We finish wooden chairs under contract. We install and run painting cells in our customers' factories, and we build those cells ourselves. Skilled sprayers are scarce, and chair models change weekly, so nobody has time to write robot paths. We need a five-axis spray painting robot with a four-station chair carousel. A painter leads the gun through one chair by hand, and the machine repeats it. The chair must also turn while it is sprayed. Loading goes on away from the spray.

The booth holds solvent vapour (zone 1, IEC 60079) and sticky overspray. Work runs two shifts. A control cabinet outside the booth supplies 230 V three-phase servo power. Air comes at 7 bar. Our gun mounts need a 42 mm face, a 20 h7 spigot and six M6 on a 30 mm circle.

We machine, weld and assemble in house. Regular suppliers cast, forge, extrude, mould plastics, press and cut sheet, cut gears, heat-treat, plate and make circuit boards.

| Need | Target or limit |
|---|---|
| Volume | 40 a year |
| Works cost, without cabinet and gun | €60,000 |
| Chair | up to 950 mm tall, turning within a 900 mm circle |
| Load on each station | 25 kg |
| Circle swept by loaded carousel | 4.4 m at most |
| Wrist reach from the robot's upright axis | 1,750 mm at least |
| Wrist payload | 3 kg |
| Gun speed in a stroke | 1.2 m/s |
| Hand force in teaching | 50 N at most |
| Repeat of a taught path | ±5 mm |
| Change to the next chair | 5 s at most |
| Sideways force on teaching handle, and on a chair rest | 200 N each |
| Mass | 850 kg at most |
| Protection | IP65 |

**Design reasoning**

**Where the robot stands**

A robot beside a compact turntable would fit the floor, but four 900 mm chair circles packed together put a wet chair next to the one being sprayed. I put the robot in the middle of the carousel. With the spindles on a 1,500 mm radius, 1,220 mm stays free between neighbouring chair circles, and the swept circle is 2 × (1,500 + 450) = 3,900 mm. About 800 mm stays free between turret and chair circle for a gun that reaches 312 mm from its yaw axis and for the spray distance.

The links are 912 and 968 mm, from a shoulder 130 mm ahead of the waist axis. With the lower arm 69° forward and 151° between the arms, the wrist stands 1,940 mm out.

**Letting the painter move the arm**

Servo-assisted leading would keep live drives beside the painter. Instead, each of the five joints has a toothed clutch between reducer and joint. Air opens it and springs close it. An encoder on the joint's side of the clutch records the path, so the reducer never has to be back-driven by hand.

With the clutches open the arm must float. Air cylinders carry it, because one regulated pressure suits a range of positions and adds little weight. The shoulder's 50 mm cylinder pulls 0.7 × π/4 × (50² − 16²) = 1,234 N at 7 bar. I estimate that full reach and payload ask 1,190 N. The elbow's 40 mm cylinder gives 772 N against an estimated 745 N. Each has its own bottle and a hose-break valve.

**Keeping weight off the arm**

A main motor, reducer and clutch weigh about 7 kg. At the elbow they would add 7 × 9.81 × 0.912 = 63 N m, or 500 N on the shoulder cylinder's 125 mm lever, and would need a sealed housing out there. So all four arm drives sit in the turret.

A crank and push rod turn the forearm. At its worst angle the rod acts on a 155 mm lever, so the drive's 630 N m peak puts 4.1 kN on it. The 28 × 2 mm aluminium tube buckles at π²EI/L² = 11 kN. Roller chains drive the wrist: 31.5 N m on a 24.4 mm radius is 1,290 N, a seventh of the breaking load.

The lower arm is a 110 × 4 mm tube of 6061. Even at its service window, 630 N m gives about 28 MPa.

**One drive for three joints**

Waist, shoulder and elbow share one set: a 750 W motor, a 40:1 reducer and an 18/66 gear pair. That gives 2.39 × 40 × 3.67 × 0.9 = 315 N m at 120°/s. The waist swings an estimated 43 kg m², so it can accelerate at 7 rad/s². The shoulder needs at most 1,190 N × 0.125 m = 149 N m to hold the arm if its air fails. The elbow has more than it needs, but one part number serves the cost aim. At module 2.5 and 22 mm face, the pinion's teeth see about 225 MPa at rated torque, so gears and pinions are 42CrMo4.

The waist runs in a crossed roller bearing, 160 × 295 × 35 mm. Its stop takes 95 J on polyurethane buffers.

At the wrist, 400 W motors with 30:1 reducers give 31.5 N m in pitch. Yaw is rated at 13.5 N m, as its mitre gears bear no more than 20 at the peak. A 3 kg gun with its mass 0.2 m off the axis asks 6 N m.

**Turning chairs without power on the carousel**

A motor on every arm would mean four drives, and power and purge air through an endless joint. One drive in a floor station turns whichever chair stands at the spray position. Two rollers under each spindle run into a slot in the drive's head as the carousel arrives. The head floats 6 mm each way across the slot and so absorbs the errors of welded arms. This saves three drives towards the cost aim.

The carousel turns on a slewing ring with 180 inner teeth. Its drive gives 750 N m. Counting 25 kg of chair and at most 40 kg of arm as if all stood at the spindle, 4 × 65 × 1.5² = 585 kg m², so 1 rad/s² is available. An index then takes about 3.5 s, including the last 10° at 10°/s while a switch checks the leading roller.

Each carousel arm is a 100 × 120 × 3 mm steel box. With 40 kg of arm counted at the spindle too, it sees (245 + 392) N × 995 mm / 46,600 mm³ = 14 MPa at the edge of its foot. A plain 25 mm deck would weigh some 60 kg more than the ribbed 15.9 mm plate, over half of the mass in hand.

**Vapour, air and cables**

Flameproof servos and matching gearheads would strain the cost. Ordinary servos stand in four purged housings: pedestal, two turret cases and station. Each has a pressure switch that cuts the power. These switches and the pedal run on intrinsically safe circuits with their own connector.

The turret's cables and hoses hang in a well under the pedestal and rise through the hollow waist. They have 960 mm free to twist, so ±120° is 125°/m, or 200°/m if the upright 600 mm takes it all. Cables and hoses have to be chosen for that. Paint hoses drop from the roof and slide through eyes on the forearm.

**Forty machines a year**

That volume pays for laser cutting, sawing, welding and machining, but for few tools. Frame, pedestal, deck and turret are S235 plate and tube. Seats and dowel holes that set gear centres are cut after welding. The elbow head changes from a round collar to a squarish hollow shank, so it is cast in A356, with draft. The turret's four shells are moulded in static-dissipative PA6, with 4 mm walls and generous radii. Their size varies, so the front covers have screwed-in feet that are drawn down through oversize holes.

**Assembly and service**

Column, waist gear and two drives are built on the top plate, then lowered onto the pedestal. Slewing ring, deck and turret plate follow. Each turret cheek is built on the bench with its drives. The left one goes on, the lower arm slides in, and the right one closes the joint. Then come forearm, chains, rod, cables and covers, and last the carousel arms and station. Hatches reach the pedestal board and the waist's clutch; windows in the lower arm reach its chains.

**Check against the brief**

- Volume: the processes suit 40 a year. Whether our workshop has the hours isn't shown; they must be added up.
- Cost: not costed; that must be done before release. The single spindle drive, the shared joint drive and ordinary servos serve it.
- Chair: the top stands about 1,850 mm up, and the wrist gets there with the forearm rising slightly. The feet stand at 900 mm, but with the lower arm upright the wrist gets no lower than 1,100 mm, so the gun must pitch down there. To be tested.
- Station load: the arm bears it at 14 MPa, where even S235 yields at 235, and the carousel's torque suffices. Whether the ball detents hold the spindle of an off-centre chair during an index is to be tested.
- Swept circle: met, 3.9 m.
- Reach: met, 1,940 mm.
- Payload: the drives carry it. The balance cylinders have only 4% in hand at 7 bar, before seal friction and the regulators' pressure drop. Both losses must be calculated and the bores enlarged to suit; then floating at full reach is to be tested.
- Gun speed: the waist alone gives 2.1 rad/s × 0.8 m = 1.7 m/s close in. Combined strokes are to be tested.
- Hand force: to be tested. The wrist is unbalanced and puts an estimated 17 N in the hand.
- Repeat: to be tested. Waist gear lash alone is 0.16/82.5 × 1,940 = 3.8 mm in all, or ±1.9 mm.
- Chair change: 3.5 s, after up to 90/180 = 0.5 s to line up the slot, so about 4 s by calculation, to be tested.
- Handle: missed with the clutches shut. 200 N × 0.15 m = 30 N m about the yaw axis, and its mitre gears are limited to 20. With the clutches open the joint yields, and the pin sees 28 MPa; the M8 stud that holds it is to be tested. Before release the mitre gears, their shaft ends and the wrist housing, which has no room for larger gears, must be enlarged to bear 30 + 6 = 36 N m, the gun's weight included. Their size has to be worked out, and so has the weight they add at the wrist, as the balance cylinders have only 4% to spare. The model doesn't have this change yet: it still has the smaller mitre gears, shaft ends and wrist housing.
- Chair rest: the blade's foot sees 200 × 60 / (24 × 4.76²/6) = 132 MPa, which S355 bears. The wall of its slider is to be tested.
- Mass: estimated at 750 kg, to be weighed.
- IP65 and zone 1: to be tested and certified. Shells of plain PA6 can charge and spark in the vapour, so they and their paint are static-dissipative grades, specified at 1 GΩ at most across the finished surface. They are earthed to the turret at seats kept free of paint: the front covers through their zinc-plated feet, the motor hoods through the steel bars that they are screwed to. The resistance of the finished surface, and from each shell to the turret's earth stud, is to be measured.
- Supplies: the servos take 230 V three-phase. Whether 7 bar is enough hangs on the balance cylinders.
- Gun mount: met, with a 42 mm face, a 20 h7 spigot and six M6 on a 30 mm circle.
- Loading: met, opposite the spray station and 2 × 1,500 = 3,000 mm from it.
- Two shifts: the life of gears, chains, bearings and clutches has yet to be worked out, before release.

One more limit remains: yaw can't turn right round with the gun in line with the forearm, because the teaching handle meets the arm. Its pin screws out by hand for programs that need the turn, but has to be out while they are taught as well. How the painter then leads the gun and holds the enabling button is to be tested.

design.py (build123d, millimetres) builds the pieces and their assembly, and ends with product, the parts list, where each made piece names the folder of its shop programs. Its other words: bodies: what moves as one, the first standing still; joins: how the copies of a body hold; joints: a tree, each at 0 in the pose drawn; stops: copies that meet at the end of a range; loops: pins that close a linkage; couples: gears, screws, belts and cables; followers: pushed along until they touch; springs: their two ends; order: each copy with the way it comes from, and how far; show: about six seconds of the product at work; carries: the load of its use; yearly: how many are made in a year; spec: the ratings, loads, sizes and flows of such a product; drives: what moves each axis; tools: tool points with their payload; harnesses: wires and cables with their ends, holds and runs, cut to length. Part 1 of 6:

FILE: design.py
"""Hand-taught five-axis painting robot on a four-arm chair carousel, with its spindle station."""
import math
from bisect import bisect
from functools import cache
from itertools import accumulate

from build123d import *


# ---------------------------------------------------------------- stock and standards
T2, T3, T5, T6, T10, T13, T16, T19 = 1.9, 3.04, 4.76, 6.35, 9.53, 12.7, 15.88, 19.05  # sheet and plate
EDGE = 0.5  # lead-in chamfer of turned edges
EDGE_BREAK = 0.3  # cut edges of the large plates that a hand meets are broken so much
TIGHT, PLAY = 0.04, 0.05  # press and running fits, on the shaft
SEAT = 0.01  # a bearing ring's interference, about k5 and M7
BUSH_SEAT, BUSH_WALL, JOURNAL = 14.01, 0.99, 11.97  # a wrapped bush takes its bore from a 14 H7 seat, and runs on a 12 f7 shaft
LIP = 0.2  # a shaft seal is so much tighter than its shaft and its bore
SLIP = 0.02  # pilots and dowels that go in by hand
# Beside a round dowel or a spigot, a diamond pin only clocks the piece: the 8 takes 0.14 of pitch error each way and the 5 takes 0.1.
# Its head is larger than its shank and stands in a blind hole, so it can't work out either way
DIAMOND_PINS = {8: dict(head=10, play=0.05, land=2.5, across=8.5, shank=14.5, length=32), 5: dict(head=6, play=0.03, land=1.5, across=5.3, shank=8, length=16)}
FOAM, GASKET = 3, 2  # closed-cell gaskets, as cut and as squeezed
PITCH = {3: 0.5, 4: 0.7, 5: 0.8, 6: 1.0, 8: 1.25, 10: 1.5, 12: 1.75, 16: 2.0, 20: 2.5}
CORE = {3: 2.5, 4: 3.3, 5: 4.2, 6: 5.0, 8: 6.8, 10: 8.5, 12: 10.2, 16: 14.0, 20: 17.5}
CLEAR = {3: 3.4, 4: 4.5, 5: 5.5, 6: 6.6, 8: 9.0, 10: 11.0, 12: 13.5, 16: 17.5}
KEY_SIZE = {3: 2.5, 4: 3, 5: 4, 6: 5, 8: 6, 10: 8, 12: 10, 16: 14}
CAP_HEAD = {3: 5.5, 4: 7, 5: 8.5, 6: 10, 8: 13, 10: 16, 12: 18, 16: 24}
SMALL_KEY = {3: 2, 4: 2.5, 5: 3, 6: 4, 8: 5, 10: 6, 12: 8}
HEXAGON = {6: (10, 4, 5.2), 8: (13, 5.3, 6.8), 12: (18, 7.5, 10.8), 20: (30, 12.5, 18)}  # across flats, head, nut
UP, DOWN, EAST, WEST, FORE, AFT = (0, 0, 1), (0, 0, -1), (1, 0, 0), (-1, 0, 0), (0, 1, 0), (0, -1, 0)


def polar(r, angle, about=(0, 0)):
    return about[0] + r * math.cos(math.radians(angle)), about[1] + r * math.sin(math.radians(angle))


def bearing_of(a, b):
    return math.degrees(math.atan2(b[1] - a[1], b[0] - a[0]))


def circle_of(d, count, first=0, about=(0, 0)):
    return [polar(d / 2, first + 360 * k / count, about) for k in range(count)]


def grid_of(dx, dy, about=(0, 0)):
    return [(about[0] + i * dx / 2, about[1] + j * dy / 2) for i in (1, -1) for j in (1, -1)]


def both(points):
    """The points and their mirror images about x = 0, in order round an outline."""
    return [*points, *((-x, y) for x, y in reversed(points))]


def level(points, z):
    return [(x, y, z) for x, y in points]


def bored(d, steps):
    return [(d, steps[0][1], steps[-1][2])]


def drilled(d, spots, depth, way=DOWN, **more):
    return [dict(at=p, along=way, d=d, depth=depth, **more) for p in spots]


def tapped(m, spots, depth, way=DOWN, blind=False, fine=None):
    return drilled(m - fine if fine else CORE[m], spots, depth, way, tap=m, blind=blind, pitch=fine or PITCH[m])


def reamed(d, spots, depth, way=DOWN, **more):
    return drilled(d, spots, depth, way, ream=True, **more)


def diamond_seat(d, spots, way=DOWN, **more):
    pin = DIAMOND_PINS[d]
    return reamed(pin["head"] + SLIP, spots, pin["length"] - pin["shank"] + 0.5, way, **more)


# ---------------------------------------------------------------- axes and pose
SHOULDER = (130, 927)  # forward of the waist axis, above the floor
LOWER_ARM, FOREARM, WRIST_OFFSET, SPINDLE_R = 912, 968, 98, 1500
WAIST_ANGLE, LEAN, SLOPE, PITCH_ANGLE, YAW_ANGLE = 5, 21.5, -26, -14, 18
WAIST_RANGE, LEAN_RANGE, SLOPE_RANGE, WRIST_RANGE = 120, (-69, 41), (-50, 60), 360
ARM_ANGLES = (40, 151)
BUFFERS = {"Buffer": (25, 15, 8), "Waist buffer": (40, 40, 10)}  # diameter, height, stud; each is struck on its face
BUFFER_HIGH, STUD, OVERRUN = BUFFERS["Buffer"][1], 10, 0.5  # the buffers stand so many degrees past the ranges
ROD_PIN = (315, -62)  # from the elbow, along and across the forearm; the crank repeats it

# ---------------------------------------------------------------- floor frame
FRAME_TOP = 170
FRAME_OUTLINE = both([(150, -437), (505, 100), (505, 200)])
FRAME_WINDOW = both([(222, -140), (385, 108)])
FEET = both([(120, -390), (450, 165)])
LEGS, REAR_LEG = both([(215, 160)]), (0, -185)
BEAM = dict(w=80, h=100, wall=4, r=8)
FRONT_BEAM, REAR_BEAM, BEAM_CAP = 840, 196, (77, 97, 6)
SIDE_BEAM_ENDS = (141, -357), (456, 120)
SIDE_BEAM, SIDE_BEAM_ANGLE = math.dist(*SIDE_BEAM_ENDS), bearing_of(*SIDE_BEAM_ENDS)
FRAME_HOLES = tapped(20, level(FEET, T16), T16) + tapped(16, level(LEGS, T16), T16) + tapped(12, level([REAR_LEG], T16), T16)

# ---------------------------------------------------------------- servo drives
MODULE, PINION_TEETH, GEAR_TEETH, RING_TEETH, GEAR_FACE = 2.5, 18, 66, 180, 22
BACKLASH, RING_BACKLASH = 0.08, 0.12  # off each wheel; the hardened meshes of the arm stay free until their centres close by 0.22
CENTRES, RING_CENTRES = MODULE * (GEAR_TEETH + PINION_TEETH) / 2, MODULE * (RING_TEETH - PINION_TEETH) / 2
PINION_OD, GEAR_OD = MODULE * (PINION_TEETH + 2) - 0.1, MODULE * (GEAR_TEETH + 2)  # a pinion passes its reducer's pilot bore
GEAR_BACK = T10 + 2 + GEAR_FACE  # from the reducer's face to the gear's far face
CASE, CASE_BOLTS, CASE_PILOT, CASE_HIGH, KEYED_HIGH, KEYED_OFFSET, MOTOR_FACE = 84, 68, 50, 60, 84, 24, 110
MOTORS = {750: dict(side=80, length=150, pilot=70, shaft=19, circle=90, screw=6), 400: dict(side=60, length=125, pilot=50, shaft=14, circle=70, screw=5)}
CLUTCH_TOP, ENCODER_TOP, ENCODER_COLLAR, ENCODER_EARS = 92, 102, 108, [(0, 34), (0, -34)]
# Side-fit involute spline, 29 teeth of module 0.8: 22 MPa on its flanks at the peak of 172 N m, with three teeth in four bearing
SPLINE, SPLINE_PLAY, SPLINE_HUB, HOB_RUN_OUT = dict(module=0.8, teeth=29, pressure_angle=25), 0.01, (25.1, 22.5), 10
CLUTCH_JOURNAL, CLUTCH_NECK, CLUTCH_SPLINE = (25 - PLAY, 0, CASE_HIGH - HOB_RUN_OUT), (21.1, CASE_HIGH - HOB_RUN_OUT, CASE_HIGH), (24.8, CASE_HIGH, CLUTCH_TOP - 5)
CLUTCH_TAIL = [CLUTCH_JOURNAL, CLUTCH_NECK, CLUTCH_SPLINE, (20, CLUTCH_SPLINE[2], CLUTCH_TOP - 1), (10, CLUTCH_TOP - 1, ENCODER_COLLAR)]
CLUTCH_GROOVE, PILOT_BORE = (19, CLUTCH_TOP - 4, CLUTCH_TOP - 2.7), CASE_PILOT + SLIP  # DIN 471 20; H7
CIRCLIP = dict(t=1.2, wide=2.6, lug=4, gap=3.6)
KEYED_KEY = dict(w=8, h=7, length=40, at=42, floor=8.5)
PINION_FACE, RING_PINION_FACE = (-34, -10.5), (-63, -33)
PINION_SHAFT = [(PINION_OD, *PINION_FACE), (32, PINION_FACE[1], 0), *CLUTCH_TAIL]
CAROUSEL_PINION = [(PINION_OD, *RING_PINION_FACE), (32, RING_PINION_FACE[1], 0), (25, 0, KEYED_HIGH - 0.5)]
KEYED_SHAFT_HOLES = tapped(8, [(0, 0, KEYED_HIGH - 0.5)], 17, blind=True)

# ---------------------------------------------------------------- pedestal
DECK_TOP, RING_HIGH, RING_STEP, RING_RACE = 580, 56, 10.5, 544
DECK_SEAT = (556, 14.5)  # the face for the slewing ring, which two pins locate, and the thickness left over it: it is milled flat once the ribs are welded on
DECK_UNDER, RING_TOP = DECK_TOP - T16, DECK_TOP - DECK_SEAT[1]
TOP_Z = RING_TOP - RING_HIGH
TOP_THICK = 18.7  # ground flat for the slewing ring and the column, and never welded
TOP_UNDER = TOP_Z - TOP_THICK
LEG_FOOT, LEG_POST = [(62, 0, 28)], [(44, 0, 64)]
FLOOR_Z = FRAME_TOP + LEG_FOOT[0][2] + T13
WALL_BEND, WALL_HIGH = 8, TOP_UNDER - FLOOR_Z
PEDESTAL_SIDE, PEDESTAL_REAR, PEDESTAL_FRONT = 190, -140, 250
WALL_PATH = both([(PEDESTAL_SIDE, PEDESTAL_REAR), (PEDESTAL_SIDE, 175), (115, PEDESTAL_FRONT)])
FLOOR_OUTLINE = both([(22, -210), (30, PEDESTAL_REAR), (198, PEDESTAL_REAR), (198, 100), (247, 120), (247, 192), (186, 192), (120, 258)])
GUSSET = [(0, 0), (47, 0), (47, 66), (8, 130), (0, 130)]
BAR = 30
BARS = both([(PEDESTAL_SIDE - T5 - BAR / 2, PEDESTAL_REAR + BAR / 2), (PEDESTAL_SIDE - T5 - BAR / 2, 150)])
PANEL_SCREWS = (9, 158, 240)  # above the pedestal's floor
PANEL_RAIL, RAIL_SCREWS = (310, 12, 12), both([(60, PEDESTAL_REAR + 6)])  # sill and lintel for the panel's gasket
RAIL_HOLES = drilled(CLEAR[5], [(x, 0, PANEL_RAIL[2] / 2) for x, _ in RAIL_SCREWS], PANEL_RAIL[2])
PURGE_Z, PURGE_OUTLETS = 407, dict(zip(("station", "left", "right"), level(circle_of(13, 3, 90), 28)))  # the purge air's own inlet, through the left rear bar
PURGE_INLET, PURGE_PORT = (0, 0, -125), tapped(5, [(0, 13, 10)], 8, AFT)  # the port takes the pedestal's own nozzle
BAR_HOLES = (tapped(10, [(0, 0, WALL_HIGH)], 20, blind=True) + tapped(6, [(0, -BAR / 2, z) for z in PANEL_SCREWS], 14, FORE, True)
             + tapped(16, [(0, BAR / 2, PURGE_Z - FLOOR_Z)], BAR, AFT, fine=1.5))
BOARD, BOARD_SCREWS, STANDOFF = (70, 56, 1.6), grid_of(62, 48), 8
BUS, FEEDBACK = ["+24V", "GND", "A", "B"], ["+5V", "GND", "A", "B"]
BOARD_PLUGS = {  # JST series, middle, nets from pin 1
    "J1": ("XH", (-13, 21), [*BUS, "HOME", "CLUTCH", "PRESSURE"]),
    "J2": ("XH", (-19, -19), BUS),
    "J3": ("XH", (-4.5, -19), BUS),
    "J4": ("PH", (9, -19), FEEDBACK),
    "J5": ("PH", (21, -19), FEEDBACK),
    "J6": ("XH", (26, 6), ["V24", "GND", "HOME"]),
    "J7": ("XH", (16, 21), ["V24", "GND", "PRESSURE", "CLUTCH", "GND"]),  # switch and coil have a return each; no bus plug has five ways
}
BASE_BOARD, VALVE_BLOCK, VALVE_SCREWS = (110, 160), (-90, 175), [(26, 20), (-26, -20)]
VALVE_PORTS = {"waist clutch": (-13, 45, 14), "right clutch": (0, 45, 14), "left clutch": (13, 45, 14), "inlet": (0, 45, 30)}  # push-in fittings
# The turret's bundle hangs in a U in this well, so that 600 of it lie on the waist's axis and 960 are free to twist
WELL, WELL_DEEP, WELL_ANGLE, WELL_MIDDLE, WELL_CAP = dict(w=200, h=80, wall=4, r=8), 180, 210, 75, (196, 76, 6)
# A bottle after each regulator holds over three times what its balance cylinder sweeps; at full speed the 8 x 6 lines lose under 0.1 bar
BOTTLES, BOTTLE, BOTTLE_NECK, BOTTLE_PORTS, BALANCE_HOSE = [(-143, 60), (-58, 65)], (80, 170), 32, level(both([(7.5, 0)]), 30), 8
BASE_MONITOR, FLOOR_HATCH, FLOOR_WINDOW, FLOOR_HATCH_SCREWS = (40, 135), (124, 124, 6), (92, 92, 8), grid_of(108, 108)  # the waist's encoder and clutch come out downward
FLOOR_HATCH_HOLES = drilled(CLEAR[4], level(FLOOR_HATCH_SCREWS, T3), T3)
BASE_EARTH, TURRET_EARTH, STATION_EARTH, EARTH_COLLAR = (-165, 10), (0, 110), (60, 180), 4
FLOOR_HOLES = (drilled(CLEAR[16], level(LEGS, T13), T13) + drilled(CLEAR[12], level([REAR_LEG], T13), T13, countersink=26.88)
               + tapped(3, [(BASE_BOARD[0] + x, BASE_BOARD[1] + y, T13) for x, y in BOARD_SCREWS], T13)
               + tapped(5, [(VALVE_BLOCK[0] + x, VALVE_BLOCK[1] + y, T13) for x, y in VALVE_SCREWS], T13) + tapped(6, level([BASE_EARTH], T13), T13)
               + tapped(5, level(RAIL_SCREWS, T13), T13) + tapped(16, level([BASE_MONITOR], T13), T13, fine=1.5)
               + tapped(4, [(CENTRES + x, y, T13) for x, y in FLOOR_HATCH_SCREWS], T13))
SOCKET, SOCKET_WINDOW, SOCKET_SCREWS = (-50, 355), (86, 36), grid_of(103, 32)  # heavy-duty housing, size 16B
PLUG_ENTRY = (-82, 0, 56)
SAFE_SOCKET = (-5, 400, 25.4)  # the intrinsically safe circuits have a connector of their own, 300 from the main one
WALL_GLANDS = [(-20, 275, 32.4), (-75, 370, 16.4)]  # across, above the floor, hole
HATCH_AT, HATCH, HATCH_WINDOW, HATCH_SCREWS = (30, 325), (180, 200, 6), (150, 170, 10), grid_of(164, 184)  # to the board and the waist drive
HATCH_HOLES = drilled(CLEAR[4], level(HATCH_SCREWS, T3), T3)
WALL_HOLES = (tapped(4, [(-PEDESTAL_SIDE, SOCKET[0] + y, SOCKET[1] - FLOOR_Z + z) for y, z in SOCKET_SCREWS], T5, EAST)
              + tapped(4, [(PEDESTAL_SIDE, HATCH_AT[0] + y, HATCH_AT[1] - FLOOR_Z + z) for y, z in HATCH_SCREWS], T5, WEST))
CAN_Z, CAN = 292, dict(d=180, high=135, r=22, t=T2)
PANEL_FACE, PANEL_BOLTS = PEDESTAL_REAR - GASKET - T5, [(s * BARS[0][0], FLOOR_Z + z) for s in (1, -1) for z in PANEL_SCREWS]
MANIFOLD_D, RECEIVER_PORTS = 36, level([(-5, 9), (10, 3), (-6, -8)], -22)
RECEIVER_SCREWS, REGULATORS, REGULATOR_SCREWS = circle_of(90, 3, 90), [(-122, 408), (-70, 408)], [(0, 15), (0, -15)]
PANEL_HOLES = (drilled(CLEAR[6], level(PANEL_BOLTS, T5), T5)
               + drilled(CLEAR[6], [(x - CENTRES, y + CAN_Z, T5) for x, y in RECEIVER_SCREWS], T5)
               + drilled(CLEAR[4], [(x + u, z + v, T5) for x, z in REGULATORS for u, v in REGULATOR_SCREWS], T5))
SHELF, SHELF_X, GUARD = (295, 125), 107.5, dict(w=40, h=40, wall=4, length=180)

# ---------------------------------------------------------------- column and waist
RING_BOLTS, DECK_BOLTS = circle_of(590, 12), circle_of(505, 12, 15)
# The slewing ring is ordered with its pin holes reamed, each pair within 0.05 of its pitch
RING_DOWELS, DECK_DOWELS, COLUMN_DOWELS = circle_of(590, 2, 15), circle_of(505, 2), circle_of(270, 2, 15)
WAIST_BEARING = dict(bore=160, outside=295, wide=35, race=227.5, inner=circle_of(184, 12, 15), outer=circle_of(270, 12), screw=10, sink=10.8)
SHOULDER_BEARING = dict(bore=55, outside=120, wide=15, race=85, inner=circle_of(65, 8), outer=circle_of(105, 8, 22.5), screw=5, sink=5.4)
WAIST_Z, TURRET_Z = 595, 660  # top of the waist bearing, underside of the turret plate
COLUMN_HIGH = WAIST_Z - WAIST_BEARING["wide"] - TOP_Z
COLUMN, COLUMN_BORE = [(306, 0, COLUMN_HIGH + 5)], [(245, 0, COLUMN_HIGH), (295 + SLIP, COLUMN_HIGH, COLUMN_HIGH + 5)]
COLUMN_HOLES = (drilled(CLEAR[10], level(WAIST_BEARING["outer"], COLUMN_HIGH), COLUMN_HIGH) + reamed(8 + SLIP, level(COLUMN_DOWELS[:1], 0), 16, UP, blind=True)
                + diamond_seat(8, level(COLUMN_DOWELS[1:], 0), UP, blind=True))
WAIST_DRIVE_Z = CAN_Z + CASE_HIGH / 2
HANGER_HIGH, HANGER_MOUTH = TOP_UNDER - WAIST_DRIVE_Z - T10, 46  # a thick tube round the waist gear, cut open toward the pinion and the carousel's motor
HANGER, HANGER_BORE, HANGER_R = [(218, 0, HANGER_HIGH)], [(178, 0, HANGER_HIGH)], 99
HANGER_SCREWS, HANGER_DOWELS = ([polar(HANGER_R, a) for a in angles] for angles in ((70, 110, 145, 180, 215, 250, 290), (128, 232)))
MESH_PIVOT = [(0, HANGER_R)]  # the drive plate swings on this pin to set the mesh, 0.25 each way, before its screws are tightened
HANGER_HOLES = (tapped(10, level(HANGER_SCREWS, 0), 19, UP, True) + tapped(10, level(HANGER_SCREWS, HANGER_HIGH), 19, blind=True)
                + reamed(8, level(MESH_PIVOT, 0), 24, UP, blind=True) + reamed(8 + SLIP, level(HANGER_DOWELS, HANGER_HIGH), 16, blind=True))
CAROUSEL_DRIVE, HOME_SWITCH, RING_BRUSH = polar(RING_CENTRES, 70), polar(190, 125), (250, 0)
STOP_R, STOP_Z, STOP_HALF, STOP_HIGH, STOP_SINK = 92, 28, 23.5, 47, (17, 14)  # a buffer takes the arm's 95 J in 12 mm
STOP_BLOCK = [*both([polar(70, 90 - STOP_HALF), polar(113, 90 - STOP_HALF), polar(113, 82)])]
STOP_SCREWS = WAIST_BEARING["inner"][2:4]
STOP_HOLES = drilled(CLEAR[10], level(STOP_SCREWS, STOP_HIGH), STOP_HIGH)
STOP_ANGLE = 90 - STOP_HALF - WAIST_RANGE - OVERRUN
ANVIL_FOOT, ANVIL_SEAT, ANVIL_TOE = (polar(BUFFERS["Waist buffer"][1], STOP_ANGLE - 90, polar(r, STOP_ANGLE)) for r in (STOP_R - 24, STOP_R, STOP_R + 22))
ANVIL, ANVIL_HIGH, ANVIL_SCREWS = both([ANVIL_FOOT, ANVIL_TOE]), 49, [(0, -87), *both([(14, -106)])]
WAIST_STOPS = [((s * ANVIL_SEAT[0], ANVIL_SEAT[1], STOP_Z), (*polar(1, 90 + s * STOP_ANGLE), 0)) for s in (1, -1)]  # seat, and the way it faces
ANVIL_HOLES = tapped(10, level(ANVIL_SCREWS, 0), 14, UP, True)
ANVIL_STUD_HOLES = [h for at, way in WAIST_STOPS for h in tapped(10, [at], STUD + 2, [-v for v in way], True)]
TOP_HOLES = (tapped(12, level(RING_BOLTS, TOP_THICK), TOP_THICK) + tapped(12, level([HOME_SWITCH], TOP_THICK), TOP_THICK, fine=1)
             + tapped(10, level([*WAIST_BEARING["outer"], RING_BRUSH], TOP_THICK), TOP_THICK) + tapped(5, level(RAIL_SCREWS, TOP_THICK), TOP_THICK)
             + tapped(6, level(grid_of(CASE_BOLTS, CASE_BOLTS, CAROUSEL_DRIVE), TOP_THICK), TOP_THICK)
             + drilled(CLEAR[10], level([*BARS, *HANGER_SCREWS], TOP_THICK), TOP_THICK, countersink=22.4) + drilled(CLEAR[10], level(ANVIL_SCREWS, 0), TOP_THICK, UP, countersink=22.4))
TOP_DOWEL_HOLES = reamed(8, level([*RING_DOWELS, *COLUMN_DOWELS, *HANGER_DOWELS], 0), TOP_THICK, UP)
TURRET_SCREWS, GEAR_SCREWS, CABLE_BORE = circle_of(120, 6, 90), circle_of(86, 6), 60
HUB_TOP, TURRET_PILOT, TUBE_SCREWS = TURRET_Z - WAIST_Z, 68, circle_of(88, 6)
WAIST_HUB = [(160 - SLIP, -8, 0), (208, 0, 15), (160, 15, HUB_TOP), (TURRET_PILOT - 0.3, HUB_TOP, HUB_TOP + T19)]
WAIST_HUB_BORE = [(104 + SLIP, -8, 0), (CABLE_BORE, 0, HUB_TOP + T19)]
WAIST_HUB_HOLES = (drilled(CLEAR[10], level(WAIST_BEARING["inner"], 0), 15, UP) + tapped(10, level(TURRET_SCREWS, HUB_TOP), 20, blind=True)
                   + drilled(CLEAR[8], level(TUBE_SCREWS, HUB_TOP), HUB_TOP, countersink=17.92))
WAIST_DROP = WAIST_Z - WAIST_DRIVE_Z - GEAR_BACK
WAIST_TUBE, WAIST_TUBE_BORE = [(70 - SLIP, -10, 0), (104, 0, WAIST_DROP)], [(CABLE_BORE, -10, WAIST_DROP)]
WAIST_TUBE_HOLES = tapped(8, level(GEAR_SCREWS, 0), 16, UP, True) + tapped(8, level(TUBE_SCREWS, WAIST_DROP), 18, blind=True)
GEAR_BLANK, WAIST_GEAR_BORE = [(GEAR_OD, 0, GEAR_FACE)], [(70, 0, GEAR_FACE)]
WAIST_GEAR_HOLES = drilled(CLEAR[8], level(GEAR_SCREWS, GEAR_FACE), GEAR_FACE)
WAIST_PLATE = [(0, -109), (40, -109), (150, -50), (150, 50), (40, 109), (0, 109)]
WAIST_PLATE_HOLES = tapped(6, level(grid_of(CASE_BOLTS, CASE_BOLTS, (CENTRES, 0)), T10), T10)
MESH_HOLES = reamed(8 + SLIP, level(MESH_PIVOT, T10), T10) + drilled(CLEAR[10], level(HANGER_SCREWS, T10), T10)
HOOK_D, HOOK_BEND, HOOK_LEG, SHORT_HOOK, LONG_HOOK = 6, 10, 32, 28, 78  # cables are tied to the leg
WALL_HOOK, WALL_HOOKS = 52, [(-72, 255, -90), (55, 377, 0)]  # plug-welded through the wall: along, height, the way the leg points
BASE_HOOK, FLOOR_HOOK = (-15, 140), (-50, -92)
MOTOR_CABLE, PEDAL_CABLE, FLOOR_CONDUIT, WAIST_BUNDLE, CHEEK_BUNDLE = 9, 6, 27.8, 31, 19.5

# ---------------------------------------------------------------- carousel
DECK, DECK_BORE, DECK_SEAL = 1010, 330, (460, 336, 6)  # soft oiled felt wipes the turret's drum, and keeps overspray off the ring's teeth
ARM, NOSE = dict(w=100, h=120, wall=3, r=6), dict(w=86, h=60, wall=4, r=6)
ARM_Y, ARM_ROOT, ARM_CRANK, ROOT_SLOPE, TIP_SLOPE = -450, 370, 45, 45, 50
ARM_KNEE, ARM_Z = SPINDLE_R + ARM_Y, DECK_TOP + T13 + ARM["h"] / 2
ARM_OUT = -ARM_Y / math.sin(math.radians(ARM_CRANK))
OUTER_TUBE, NOSE_ENDS = ARM_OUT - 125, (-200, 62)
ROOT_CAP, CHIN_CAP = (164, 96), (82, 96)
NOSE_TOP = ARM_Z + ARM["h"] / 2 - ARM["wall"]
FOOT_PLATE, FOOT_BOLTS, FOOT_STUD = [(268, -505), (505, -505), (505, -340), (268, -340)], [(287, -480), (287, -365), (480, -365)], (480, -474)
FOOT_HOLES = drilled(CLEAR[12], level(FOOT_BOLTS, T13), T13) + tapped(12, level([FOOT_STUD], T13), T13)
QUARTERS = [0, 90, 180, 270]
EDGE_RIB, DECK_RIB = (375, 12, 35), (245, 12, 25)
EDGE_RIB_AT, DECK_RIB_AT = (DECK / 2 - EDGE_RIB[0] - 4, 9 - DECK / 2), (DECK / 2 - 9, 178 - DECK / 2)


def quartered(points):
    return [polar(math.hypot(*p), bearing_of((0, 0), p) + a) for p in points for a in QUARTERS]


DECK_CLAMPS = quartered([(385, -420)])  # these holes hold the deck on the mill, and the arms' feet cover them
DECK_HOLES = (drilled(CLEAR[12], level(DECK_BOLTS + quartered([FOOT_STUD]), T16), T16) + tapped(12, level(quartered(FOOT_BOLTS), T16), T16)
              + tapped(8, level([HOME_SWITCH], T16), T16) + drilled(CLEAR[6], level(DECK_CLAMPS, T16), T16))
DECK_DOWEL_HOLES = reamed(8, level(DECK_DOWELS, 0), T16, UP)

# ---------------------------------------------------------------- rotator and fixture; z from the top of the arm's nose
HOUSING_TOP, DETENT_R, BRUSH_R, HOUSING_SCREWS, FIXTURE_SCREWS = 74, 60, 71, circle_of(78, 4, 45), circle_of(90, 4)
ROTATOR = [(56, -60, 0), (96, 0, 50), (164, 50, HOUSING_TOP)]
ROTATOR_BORE = [(47 - SEAT, -60, -48), (42, -48, HOUSING_TOP - 12), (47 - SEAT, HOUSING_TOP - 12, HOUSING_TOP)]  # two 6005 seats
DETENTS = circle_of(2 * DETENT_R, 2, 90)  # they catch at half turns, where the dog lines up with the slot, and hold 8 N m; indexing 25 kg in 3 s asks 4.3
ROTATOR_HOLES = (tapped(8, level(HOUSING_SCREWS, 0), 18, UP, True) + tapped(16, level(DETENTS, HOUSING_TOP), 24)
                 + tapped(10, [(-BRUSH_R, 0, HOUSING_TOP)], 24))
NOSE_BORE, NOSE_HOLES = 56.2, drilled(CLEAR[8], level(HOUSING_SCREWS, NOSE["h"] / 2), NOSE["wall"])
NOSE_HOLES += drilled(14, level(HOUSING_SCREWS, -NOSE["h"] / 2), NOSE["wall"], UP)  # the screws and their key pass here
FLATS = 18  # across the two flats of every 20 mm drive seat
INDEX_Z, DOG_Z, DOG_R, DOG_ROLLER = HOUSING_TOP + 1, -94, 45, 26
DOG_ROLLERS = [(0, DOG_R), (0, -DOG_R)]
DOG_HEX, DOG_SEAT = 21, (DOG_Z + 0.5, DOG_Z + T13 + 1)
SPINDLE = [(25 + SEAT, DOG_SEAT[0], HOUSING_TOP), (31, HOUSING_TOP, INDEX_Z + T10 - 3)]
SPINDLE_HOLES = tapped(8, [(0, 0, SPINDLE[0][1])], 17, UP, True)
SPINDLE_SPACER = [(31, 0, ROTATOR[0][1] - DOG_Z - T13)]
SPINDLE_SLEEVE, SPACER_BORE = [(31, *ROTATOR_BORE[1][1:])], 25.2  # the sleeve takes the end screw's force past the balls
INDEX_HOLES = tapped(8, level(FIXTURE_SCREWS, T10), T10) + drilled(6, level(circle_of(2 * DETENT_R, 2, 90 + ARM_CRANK), 0), T10, UP, countersink=9.2)
DOG, DOG_HOLES = (42, 140, 12), tapped(10, level(DOG_ROLLERS, T13), T13, fine=1)
DRUM, DRUM_HOLES = dict(d=225, high=80, r=8, t=T2), drilled(CLEAR[8], level(FIXTURE_SCREWS, 0), T2, UP)
FIXTURE_Z = INDEX_Z + T10 + T2
FIXTURE_HOLES = drilled(CLEAR[8], level(FIXTURE_SCREWS, T10), T10)
CROSS, SLIDER = dict(w=25, h=25, wall=2, r=3), dict(w=32, h=32, wall=3, r=4)
CROSS_SPAN, SLIDER_LENGTH = 900, 60
SHORT_BAR = (CROSS_SPAN - CROSS["w"]) / 2
SLIDER_HOLES = drilled(CLEAR[6], [(0, 0, -SLIDER["h"] / 2)], SLIDER["wall"], UP)
BLADE, BLADE_HIGH, BLADE_TOOTH = 200, 66, 10
RESTS = [(45, 315, 90), (135, 274, 45), (225, 274, -45), (315, 315, 90)]  # bar, radius, blade's angle to the bar

# ---------------------------------------------------------------- spindle station; from the spindle's axis
STATION, STATION_Y, STATION_TOP = (350, 500), 165, 500
ANCHOR_HOLES = drilled(14, level(grid_of(280, 430), T6), T6)  # floor anchors with sealing washers
STATION_PATH = [(STATION[0] / 2, -STATION[1] / 2), (STATION[0] / 2, STATION[1] / 2), (T2 - STATION[0] / 2, STATION[1] / 2)]
LID_Z = STATION_TOP - T13
STATION_BEND, STATION_WALL = 3, LID_Z - GASKET - T6
LID_SCREWS = grid_of(STATION[0] - 2 * T2 - 20, 400, (0, STATION_Y))
HEAD_MARKS, STATION_PURGE = both([(64, 0)]), (110, 60)  # the station's switch sees a mark when the slot lies along the carousel's path
# The carousel slows to 10 degrees a second before the station, and goes on only if this switch sees the dog's leading roller on its path, 7.2 degrees out.
# A dog more than 20 degrees off misses it, and the carousel stops within 1 degree, 1.7 short of the head. It indexes one way only
DOG_SWITCH = polar(SPINDLE_R, 84.5, (0, -SPINDLE_R))
LID_HOLES = (drilled(CLEAR[6], level(LID_SCREWS, T13), T13) + tapped(6, level([*grid_of(CASE_BOLTS, CASE_BOLTS), STATION_EARTH], T13), T13)
             + tapped(12, level(HEAD_MARKS[:1], T13), T13, fine=1) + tapped(5, level([STATION_PURGE], T13), T13) + drilled(17, level([DOG_SWITCH], T13), T13))
LID_RAIL, END_RAIL, LID_RAIL_HOLES = (490, 20, 20), (306, 20, 20), tapped(6, [(200, 0, 10), (-200, 0, 10)], 20)
STATION_GLAND, STATION_MONITOR = (120, 60), (-60, 200)  # along the side from its middle, above the foot plate
THROAT = DOG_ROLLER / 2 + 0.25  # the slot closes on the rollers where they stand, and is eased between them for their curved path
DISC_Z, HEAD_D, HEAD_TOP, HEAD_GAP, HEAD_SLOT_DEEP = 522, 160, 601, 1, 19
HEAD_Z = DISC_Z + T16 + HEAD_GAP
# An Oldham coupling: the rollers slide along the slot, and the head floats across it on two rods, between springs. So a spindle may stand FLOAT off the station's axis
FLOAT = 6
SLOT_FLANK = [(THROAT + 2, 15), (THROAT, DOG_R - FLOAT), (THROAT, DOG_R + FLOAT), (THROAT + 2, DOG_R + FLOAT + 5), (THROAT + 30, 86)]
HEAD_SLOT = both([*((x, -y) for x, y in reversed(SLOT_FLANK)), *SLOT_FLANK])
CARRIER, CARRIER_SCREWS, GUIDES = (50, 90, 30), grid_of(30, 68), (-14, 14)
GUIDE_ROD, GUIDE_Z = [(JOURNAL, -75, 75)], CARRIER[2] / 2 - HEAD_GAP
GUIDE_SCREWS = [(66, y) for y in GUIDES]
CENTRING_SPRING = dict(wire=1.6, outer=17, active_coils=5, free_length=40, fitted_length=30)  # four make 14 N a mm
CARRIER_HOLES = (tapped(8, level(CARRIER_SCREWS, -CARRIER[2] / 2), 17, UP, True)
                 + reamed(BUSH_SEAT, [(CARRIER[0] / 2, y, 0) for y in GUIDES], CARRIER[0], WEST))
DRIVE_HEAD, HEAD_POCKET_DEEP = [(HEAD_D, 0, HEAD_TOP - HEAD_Z)], CARRIER[2] + 1
HEAD_POCKETS = [(CARRIER[0] + 2 * FLOAT, CARRIER[1] + 20, 9), (CARRIER[0] + 2 * CENTRING_SPRING["fitted_length"], 64, 9)]  # the carrier's, whose walls stop it, and the springs'
DRIVE_HEAD_HOLES = reamed(12, [(HEAD_D / 2, y, GUIDE_Z) for y in GUIDES], HEAD_D, WEST) + tapped(5, level(GUIDE_SCREWS, 0), GUIDE_Z - 3, UP)
DRIVE_DISC_HOLES = tapped(8, [(y, x, T16) for x, y in HEAD_MARKS], T16) + drilled(CLEAR[8], level(CARRIER_SCREWS, T16), T16)
STATION_SHAFT = [(32, -46, 0), (25, 0, KEYED_HIGH - 0.5)]
SWITCH_POST, DOG_SWITCH_REACH = [(26, 0, 58)], 25  # its face lies 7 under the rollers
SWITCH_POST_HOLES = tapped(18, [(0, 0, SWITCH_POST[0][2])], SWITCH_POST[0][2], fine=1)
PEDAL = (146, 1150, -27)

# ---------------------------------------------------------------- turret; side outlines are (forward, height)
TURRET_TOP = TURRET_Z + T19
TURRET_PLATE, TURRET_CORNER = both([(40, -205), (40, -170), (110, -140), (205, -40), (205, 215)]), 70
TURRET_DRUM = dict(d=340, high=77, t=T3)
WAIST_STACK = (80, 35)  # lifts the waist transit, for a longer twist
SKIRT_PATH, SKIRT_HIGH = both([(205, -5), (205, 215)]), 54
CHEEK_X, GEAR_X = 91, 108
DRIVE_X = GEAR_X + GEAR_BACK
SEAM_Y, SHELL = -48, 4
COVER_OUTLINE = [(-90, 689), (140, 710), (240, 810), (240, 1025), (185, 1078), (28, 1080), (-90, 992)]
COVER_X, COVER_DEEP, COVER_CORNER, COVER_EDGE = CHEEK_X + T16 + GASKET, 147, 30, 16
# Four feet are screwed into each cover. Screws through oversize holes in the cheek draw them down until they seat, wherever the moulding has put them
COVER_MARGIN, COVER_GASKET, DRAW_HOLE, DRAW_AT, DRAW_WASHER = 3, 10, 10, 13, (5.3, 19, 2)  # cheek and gasket stand out past the rim by the margin
COVER_FOOT, COVER_FOOT_SCREWS = [(FOAM, 0), (90, 0), (90, 8), (22, 8), (22, 19), (0, 19), (0, 6), (FOAM, 6)], (32, 78)
COVER_FOOT_HOLES = tapped(5, [(x, 0, T13 / 2) for x in COVER_FOOT_SCREWS], 8, FORE) + tapped(5, [(0, DRAW_AT, T13 / 2)], 14, EAST, True)
COVER_SEATS = [(polar(run, bearing_of(*COVER_OUTLINE[k:k + 2]), COVER_OUTLINE[k]), bearing_of(*COVER_OUTLINE[k:k + 2]) - 90) for k, run in ((0, 140), (1, 72), (3, 50), (5, 50))]
COVER_HOLES = [h for p, a in COVER_SEATS for h in drilled(CLEAR[5], [(*p, z - GASKET) for z in COVER_FOOT_SCREWS], SHELL, (*polar(-1, a), 0))]
DRAW_SCREWS = [polar(-SHELL - DRAW_AT, a, p) for p, a in COVER_SEATS]
CHEEK_TOE, CHEEK_BLOCK, CHEEK_BLOCKS, BLOCK_SCREWS = 180, (66, 20, 60), (-11, 115), [(-17, 17), (17, 17)]
BLOCK_Z, BLOCK_FACE, BLOCK_DOWEL = TURRET_TOP + CHEEK_BLOCK[2] / 2, 8, -8  # the blocks are faced, tapped and reamed after welding
CHEEK_BOLTS, CHEEK_DOWELS = [(y + u, BLOCK_Z + v) for y in CHEEK_BLOCKS for u, v in BLOCK_SCREWS], [(y, BLOCK_Z + BLOCK_DOWEL) for y in CHEEK_BLOCKS]
CHEEK_BLOCK_HOLES = (tapped(10, [(u, -BLOCK_FACE, v) for u, v in BLOCK_SCREWS], BLOCK_FACE + CHEEK_BLOCK[1] / 2, FORE)
                     + reamed(8, [(0, -BLOCK_FACE, BLOCK_DOWEL)], BLOCK_FACE + CHEEK_BLOCK[1] / 2, FORE))
TURRET_HOLES = drilled(CLEAR[10], level(TURRET_SCREWS, T19), T19) + tapped(6, level([TURRET_EARTH], T19), T19)
PINION_AT, SPACERS, CABLE_HOLE, SIDE_BOARD = polar(CENTRES, 238, SHOULDER), [(20, 985), (200, 1003), (135, 772), (10, 772)], (54, 766), (168, 835)
PURGE_AT, MONITOR_AT, GEAR_BRUSH, PLATE_DOWELS = (104, 772), (-18, 815), polar(68, 0, SHOULDER), [(50, 998), (168, 815)]
CHEEK_SEAT, TRANSIT_HOLE = (SHOULDER_BEARING["outside"] + SLIP, 3), 40  # the seat is bored with the four dowel holes, after welding
SPACER = [(20, 0, DRIVE_X - T10 - CHEEK_X - T16)]
CHEEK_HOLES = (tapped(5, [(SHOULDER[0] + x, SHOULDER[1] + y, T16) for x, y in SHOULDER_BEARING["outer"]], T16) + drilled(DRAW_HOLE, level(DRAW_SCREWS, T16), T16)
               + drilled(CLEAR[10], level(CHEEK_BOLTS, T16), T16) + tapped(8, level(SPACERS, T16), T16) + tapped(16, level([MONITOR_AT], T16), T16, fine=1.5))
CHEEK_DOWEL_HOLES = reamed(8 + SLIP, level(CHEEK_DOWELS, T16), T16) + reamed(10, level(PLATE_DOWELS, T16), T16)
DRIVE_PLATE = [(-12, 758), (26, 758), (34, 790), (74, 790), (84, 758), (148, 758), (188, 798), (212, 798), (212, 1018), (30, 1018), (-12, 985)]
DRIVE_PLATE_HOLES = (drilled(CLEAR[8], level(SPACERS, T10), T10) + tapped(5, level([PURGE_AT], T10), T10) + tapped(10, level([GEAR_BRUSH], T10), T10)
                     + tapped(6, level([*grid_of(CASE_BOLTS, CASE_BOLTS, SHOULDER), *grid_of(CASE_BOLTS, CASE_BOLTS, PINION_AT)], T10), T10)
                     + tapped(3, [(SIDE_BOARD[0] + x, SIDE_BOARD[1] + y, T10) for x, y in BOARD_SCREWS], T10))
DRIVE_DOWEL_HOLES = reamed(10 + SEAT, level(PLATE_DOWELS, T10), T10)
HOOD_Y, HOOD_INNER, HOOD_EDGE = SEAM_Y - T10 - GASKET, 120, 14
HOOD_ROWS = [(-30, 257, 693, 1005), (-297, 218, 683, 961)]  # forward, outer side, bottom, top
SCOOPS, SCOOP_R = [(240, 835), (240, 735)], 9
BULKHEAD = [(CHEEK_X, 690), (258, 690), (258, 1027), (CHEEK_X, 1027)]
BULKHEAD_WINDOW = [(128, 706), (226, 706), (226, 972), (135, 972), (135, 884), (128, 884)]
BULKHEAD_SCREWS = [(CHEEK_X + T16 / 2, z) for z in (702, 860, 1000)]
BULKHEAD_HOLES = drilled(CLEAR[6], level(BULKHEAD_SCREWS, T10), T10) + tapped(5, level(SCOOPS, T10), T10)
CHEEK_EDGE_HOLES = tapped(6, [(SEAM_Y, z, T16 / 2) for _, z in BULKHEAD_SCREWS], 13, EAST, True)
COVER_BAR, COVER_BAR_SCREWS = (90, 20, 8), (15, 75)
COVER_BAR_HOLES = tapped(5, [(x, 0, COVER_BAR[2] / 2) for x in COVER_BAR_SCREWS], COVER_BAR[2])
HOOD_BAR = (HOOD_INNER + SHELL + COVER_BAR[2] / 2, SEAM_Y - T10 - COVER_BAR[1] / 2, 888)
HOOD_TAPER = bearing_of(HOOD_ROWS[1][:2], HOOD_ROWS[0][:2])  # of the flank, which has one screw at its top front corner
HOOD_SCREW = Plane((*polar(44, 270 - HOOD_TAPER, HOOD_ROWS[0][1::-1]), 975), (*polar(1, 90 - HOOD_TAPER), 0), (*polar(1, -HOOD_TAPER), 0))
HOOD_TAB, HOOD_TAB_GAP, HOOD_TAB_HOLES = (24.2, 16, 0, (3, 0)), 0.6, tapped(5, [(0, 0, T3)], T3)  # thin enough to be set to the moulding
HOOD_HOLES = (drilled(CLEAR[5], [tuple(HOOD_SCREW.origin)], SHELL, tuple(-HOOD_SCREW.z_dir)) + drilled(CLEAR[5], [(x, HOOD_Y, z) for x, z in SCOOPS], SHELL, AFT)
              + drilled(CLEAR[5], [(HOOD_INNER, HOOD_BAR[1], HOOD_BAR[2] + z) for z in COVER_BAR_SCREWS], SHELL, EAST))

# ---------------------------------------------------------------- shoulder, crank and balancers
HEX, CRANK_X, HUB_X = 46, 62, (-62, 60)
HEX_BLANK, HEX_PILOT, FLANGE_X = 52, HEX - 0.1, CHEEK_X + CHEEK_SEAT[1]  # a round pilot starts each hexagon
TRUNNION = [(35 + SEAT, 44, 58), (42, 58, CRANK_X), (HEX_PILOT, CRANK_X, CRANK_X + 1.5), (HEX_BLANK, CRANK_X + 1.5, CRANK_X + T13), (55, CRANK_X + T13, FLANGE_X),
            (76, FLANGE_X, FLANGE_X + 6), (55, FLANGE_X + 6, GEAR_X), (HEX_BLANK, GEAR_X, GEAR_X + GEAR_FACE - 2), (HEX_PILOT, GEAR_X + GEAR_FACE - 2, GEAR_X + GEAR_FACE)]
TRUNNION_BORE = [(27.98, 44, 60), (24, 60, GEAR_X + GEAR_FACE)]  # 28 N6, from which the drawn cup takes its size
TRUNNION_HOLES = drilled(CLEAR[5], level(SHOULDER_BEARING["inner"], FLANGE_X + 6), 6)
JACKING_HOLES = tapped(8, level(circle_of(110, 2), GEAR_FACE), GEAR_FACE)  # two screws press the gear off against the cheek
HORN_R, HORN_ANGLE, HORN_KNEE, EYE_R = 125, 110, (86, -35), 17  # one pressure balances the forearm within 5% over its range
ANCHORS = {1: (-258, 640), -1: (-250, 730)}
LEVER_ANGLE = bearing_of(SHOULDER, ANCHORS[-1])  # the cylinder is shortest with the arm upright
# Gun or full payload ask 640 or 745 N of the elbow's cylinder, and at full reach 1,090 or 1,190 N of the shoulder's. shut: pin to pin
CYLINDERS = {1: dict(bore=40, outside=43, rod=14, stroke=210, shut=365), -1: dict(bore=50, outside=55, rod=16, stroke=110, shut=298)}
CYLINDER_ENDS, BREAK_VALVE = 76, 22
ANCHOR_LUG = [(-110, TURRET_TOP), (-205, TURRET_TOP), (-205, 640), (-245, 618), (-280, 618), (-278, 658), (-205, 716), (-165, 716)]
SIDE_LUG = [(SEAM_Y - T10, 770), (SEAM_Y - T10, 848), (-266, 744), (-266, 714), (-238, 714)]
PIN_BOSS, PIN_BOSS_HOLES = [(24, 0, 50), (17, 50, 54)], tapped(10, [(0, 0, 54)], 19, blind=True)
SIDE_BOSS, SIDE_BOSS_HOLES = [(24, 0, 18), (17, 18, 22)], tapped(10, [(0, 0, 22)], 22)
SIDE_LUG_X = CRANK_X + T13 / 2 + 8 + SIDE_BOSS[-1][2]
HUB_R, HUB_NECK, HUB_POCKET, HUB_POCKET_FLOOR, HUB_SCREWS = 60, 75, (64, 40, 10), 6, both([(23, -41), (46, -5), (46, 55)])
HUB_HOLES = drilled(CLEAR[8], level(HUB_SCREWS, HUB_X[1]), HUB_X[1] - HUB_X[0])
HUB_SINK, HUB_SPIGOT, HUB_BORE = (14, 14), (101.4, 4), [(62 + SLIP, *HUB_X)]  # bored through after welding; the 6007 finds its own place along it
HUB_RELIEF = (80, 55)  # outside this radius the right face is cut back, for the clevis and the cheek's stops
CENTRING_RING = [(62 - SEAT, 0, 14)]
CENTRING_BORE = bored(35 + SEAT + SLIP, CENTRING_RING)  # a slip fit with retaining compound, which leaves the needle bearing under it its play
LEVER_R, CRANK_R, CRANK_NOSE = 44, 46, 19
LEVER_HOLES = tapped(8, level(HUB_SCREWS, T13), T13) + reamed(12 - SLIP, level([polar(HORN_R, LEVER_ANGLE)], T13), T13)
CRANK_HOLES = reamed(12 - SLIP, level([polar(HORN_R, HORN_ANGLE - SLOPE)], T13), T13) + tapped(6, level(circle_of(72, 2, 90), T13), T13)  # and two for a puller
# Between the two arms: a peg on the crank meets a buffer on the hub's front when they stretch, and one on its tail when they fold
PEG, PEG_BOSS, PEG_X, FRONT_STOP = (25, 36), 20, 41, 40
PEG_REACH = BUFFER_HIGH + PEG[0] / 2
PEG_R, PEG_ANGLE = math.hypot(HUB_R + PEG_REACH, FRONT_STOP), bearing_of((0, 0), (HUB_R + PEG_REACH, FRONT_STOP)) + 90 - ARM_ANGLES[1] - OVERRUN
HUB_STOPS = [(HUB_R, FRONT_STOP), polar(PEG_R, PEG_ANGLE - 90 + ARM_ANGLES[0] - OVERRUN, (-PEG_REACH, 0))]
HUB_TAIL = [(HUB_STOPS[1][0], 0), (HUB_STOPS[1][0], -110), (-45, -110), (-HUB_R, 0)]
HUB_STOP_HOLES = tapped(8, level(HUB_STOPS, PEG_X), STUD + 2, WEST, True)
STOP_LUG, LUG_BUFFER = (34, 30, 20), 21  # welded on the cheeks
STOP_LUG_HOLES = tapped(8, [(LUG_BUFFER, 0, STOP_LUG[2] / 2)], STOP_LUG[2])

def flank_of(angle, turn, root, length, nose, run):
    """Where a lever that turns that way up to angle meets its buffer, and the way that flank faces."""
    faces = angle + turn * (OVERRUN + math.degrees(math.acos((root - nose) / length)))
    return polar(run, faces - turn * 90, polar(root, faces, SHOULDER)), faces


HORN_END = HORN_ANGLE - SLOPE + SLOPE_RANGE[1] + OVERRUN
STOPS = {-1: [flank_of(LEVER_ANGLE + lean, turn, LEVER_R, HORN_R, EYE_R, 105) for lean, turn in zip(LEAN_RANGE, (-1, 1))],
         1: [flank_of(PEG_ANGLE + SLOPE_RANGE[0], -1, CRANK_R, PEG_R, PEG_BOSS, 82), (polar(EYE_R, HORN_END + 110, polar(HORN_R, HORN_END, SHOULDER)), HORN_END + 110)]}
ROD, ROD_GAP, ROD_PLUG, ROD_PLUG_HOLES = (28, 2), 44, [(23.9, -20, 0), (28, 0, 10)], tapped(12, [(0, 0, 10)], 30)

# ---------------------------------------------------------------- lower arm and forearm
ARM_TUBE, HEAD_LENGTH, HEAD_HALF, HEAD_R = (110, 4), 345, 32, 38
HEAD_SOCKET = (ARM_TUBE[0] + 0.3, 4)  # centres the head on the tube
TUBE_LENGTH = LOWER_ARM - HEAD_LENGTH - HUB_NECK + HEAD_SOCKET[1]
# The chains are led round their sprockets through a window in the hub and one in the head, and joined through one in the tube
SERVICE_Z, SERVICE_WINDOW, SERVICE_COVER, SERVICE_SCREWS = LOWER_ARM / 2 - HUB_NECK, (44, 100, 10), (64, 132), (-58, 58)  # the cover: degrees, length
ARM_TUBE_HOLES = tapped(4, [(0, ARM_TUBE[0] / 2, SERVICE_Z + z) for z in SERVICE_SCREWS], ARM_TUBE[1] + 0.1, AFT)
CHAIN_WINDOW, CHAIN_COVER, CHAIN_COVER_SCREWS = (52, 30, 8), (76, 44, 6), both([(32, 0)])
HUB_WINDOW, HEAD_WINDOW = Plane((-HUB_R, 27, 0), UP, WEST), Plane((266, -39.5, 0), EAST, AFT)
HUB_WINDOW_DEEP, HEAD_WINDOW_DEEP, HEAD_FLAT = 34, 9, (CHAIN_COVER[0] + 4, 70)
CHAIN_COVER_HOLES = drilled(CLEAR[4], level(CHAIN_COVER_SCREWS, T2), T2)
HUB_WINDOW_HOLES = tapped(4, [tuple(HUB_WINDOW.from_local_coords(p)) for p in CHAIN_COVER_SCREWS], 9, EAST, True)
HEAD_WINDOW_HOLES = tapped(4, [tuple(HEAD_WINDOW.from_local_coords(p)) for p in CHAIN_COVER_SCREWS], 6.5, FORE)
HEAD_ROWS = [(-50, 59, 59, 2), (18, 59, 59, 2), (45, 48, 46, 4), (70, 47, 44, 5), (228, 43, 31.5, 5), (300, 41, 30, 5), (HEAD_LENGTH, 36, 29, 5)]  # along, half depth, half width, fullness
HEAD_ROOM = [(-44, 51, 51, 2), (14, 51, 51, 2), (45, 39, 37, 5), (70, 39, 32, 8), (228, 34, 20, 7), (275, 34, 22, 7), (HEAD_LENGTH, 30.5, 18, 11)]
HEAD_RECESS = dict(at=149, length=170, wide=38, deep=6)
SHAFT_SEALS = {"Elbow seal": (50, 58, 4), "Wrist seal": (42, 52, 4), "Neck seal": (20, 32, 5)}  # shaft, bore, width
HEAD_SEAT, ELBOW_BEARING_END = 20.9, 27.9
HEAD_BORE = [(58 - SEAT, -HEAD_HALF, -HEAD_SEAT), (53, -HEAD_SEAT, HEAD_SEAT), (58 - SEAT, HEAD_SEAT, HEAD_HALF)]  # each end takes a 6809 on a 2.5 shoulder, and a seal
CHAIN_PITCH, SPROCKET_TEETH, ROLLER, SPROCKET_WIDE, TOOTH_WIDE = 9.525, 16, 6.35, 13, 5.3  # ISO 606 06B-1: the rated pitch torque pulls 1,290 N, a seventh of what breaks it
CHAIN_R, TOOTH_ANGLE = CHAIN_PITCH / 2 / math.sin(math.pi / SPROCKET_TEETH), 360 / SPROCKET_TEETH
IDLER_ANGLE = PITCH_ANGLE - FOREARM / CHAIN_PITCH % 1 * TOOTH_ANGLE  # where the chains' unbroken runs put the sprockets
DRIVER_ANGLE = IDLER_ANGLE - LOWER_ARM / CHAIN_PITCH % 1 * TOOTH_ANGLE
SPROCKET = [(32, -SPROCKET_WIDE / 2, -TOOTH_WIDE / 2), (52, -TOOTH_WIDE / 2, TOOTH_WIDE / 2), (32, TOOTH_WIDE / 2, SPROCKET_WIDE / 2)]
INNER_SEAT, OUTER_SEAT = (20 + TIGHT, 3, 16), (20 + TIGHT, 38, 51)
INNER_CHAIN, OUTER_CHAIN = sum(INNER_SEAT[1:]) / 2, sum(OUTER_SEAT[1:]) / 2
WRIST_SHAFT = [(INNER_SEAT[0], 3 - DRIVE_X, 16 - DRIVE_X), (22 - SEAT, 16 - DRIVE_X, -10.5), (32, -10.5, 0), *CLUTCH_TAIL]
IDLER = [INNER_SEAT, (32, 16, 18), (48, 18, HEAD_SEAT), (45 + SEAT, HEAD_SEAT, 34), (26, 34, OUTER_SEAT[1]), OUTER_SEAT]
IDLER_BORE = bored(BUSH_SEAT + 0.02, IDLER)  # the sprockets' press fit closes it by 0.02, to 14 H7; the bushes go in after them
IDLER_SPACER = [(48, ELBOW_BEARING_END, 28.6), (50, 28.6, 37), (32, 37, OUTER_SEAT[1])]  # the land of two seals, the head's and the fork's
IDLER_SPACER_BORE, SPACER_EDGE = [(45 + SEAT - TIGHT, ELBOW_BEARING_END, 34.5), (26.4, 34.5, OUTER_SEAT[1])], 0.3
FOREARM_BOX = dict(w=110, h=80, wall=3, r=6)
BLOCK_HALF, POCKET_FLOOR, POCKET_R, SPIGOT = 52, 37, 30, 15
SPIGOT_HALF, IDLER_WAY = FOREARM_BOX["h"] / 2 - FOREARM_BOX["wall"] - 0.2, 58.04  # H8: the bearing passes, and the seal is tight
FORK_LENGTH, FORK_GAP, FORK_THROAT, TIP_LENGTH = 160, 33, 128, 70
RIM = 35  # the middle of the wall round a chain pocket
FORK_SCREWS, TIP_SCREWS = [(x, s * RIM) for x in (45, 140) for s in (1, -1)], [(-RIM, 0), *((x, s * RIM) for x in (0, 52) for s in (1, -1))]
FORK_DOWELS, FORK_BRUSH = [(0, RIM), (0, -RIM)], (-RIM, 0)  # the dowels carry the elbow's load from the covers into the fork
FORK_HOLES = [h for s in (1, -1) for h in tapped(4, level(FORK_SCREWS, s * BLOCK_HALF), 10, (0, 0, -s), True)]
FORK_DOWEL_HOLES = [h for s in (1, -1) for h in reamed(5, level([*FORK_DOWELS, FORK_BRUSH], s * BLOCK_HALF), BLOCK_HALF - FORK_GAP, (0, 0, -s))]
TIP_HOLES = [h for s in (1, -1) for h in tapped(3, level(TIP_SCREWS, s * BLOCK_HALF), 8, (0, 0, -s), True)]
FORK_COVER_HOLES, FORK_COVER_DOWEL_HOLES = drilled(CLEAR[4], level(FORK_SCREWS, T3), T3), reamed(5, level(FORK_DOWELS, T3), T3)
TIP_COVER_HOLES, SEAL_COVER_HOLES = (drilled(CLEAR[3], level(TIP_SCREWS, t), t, countersink=6.72) for t in (T3, T6))
SIDE_X, CAP_BORE, PIVOT_BORE = BLOCK_HALF + T3, 30.2, 30
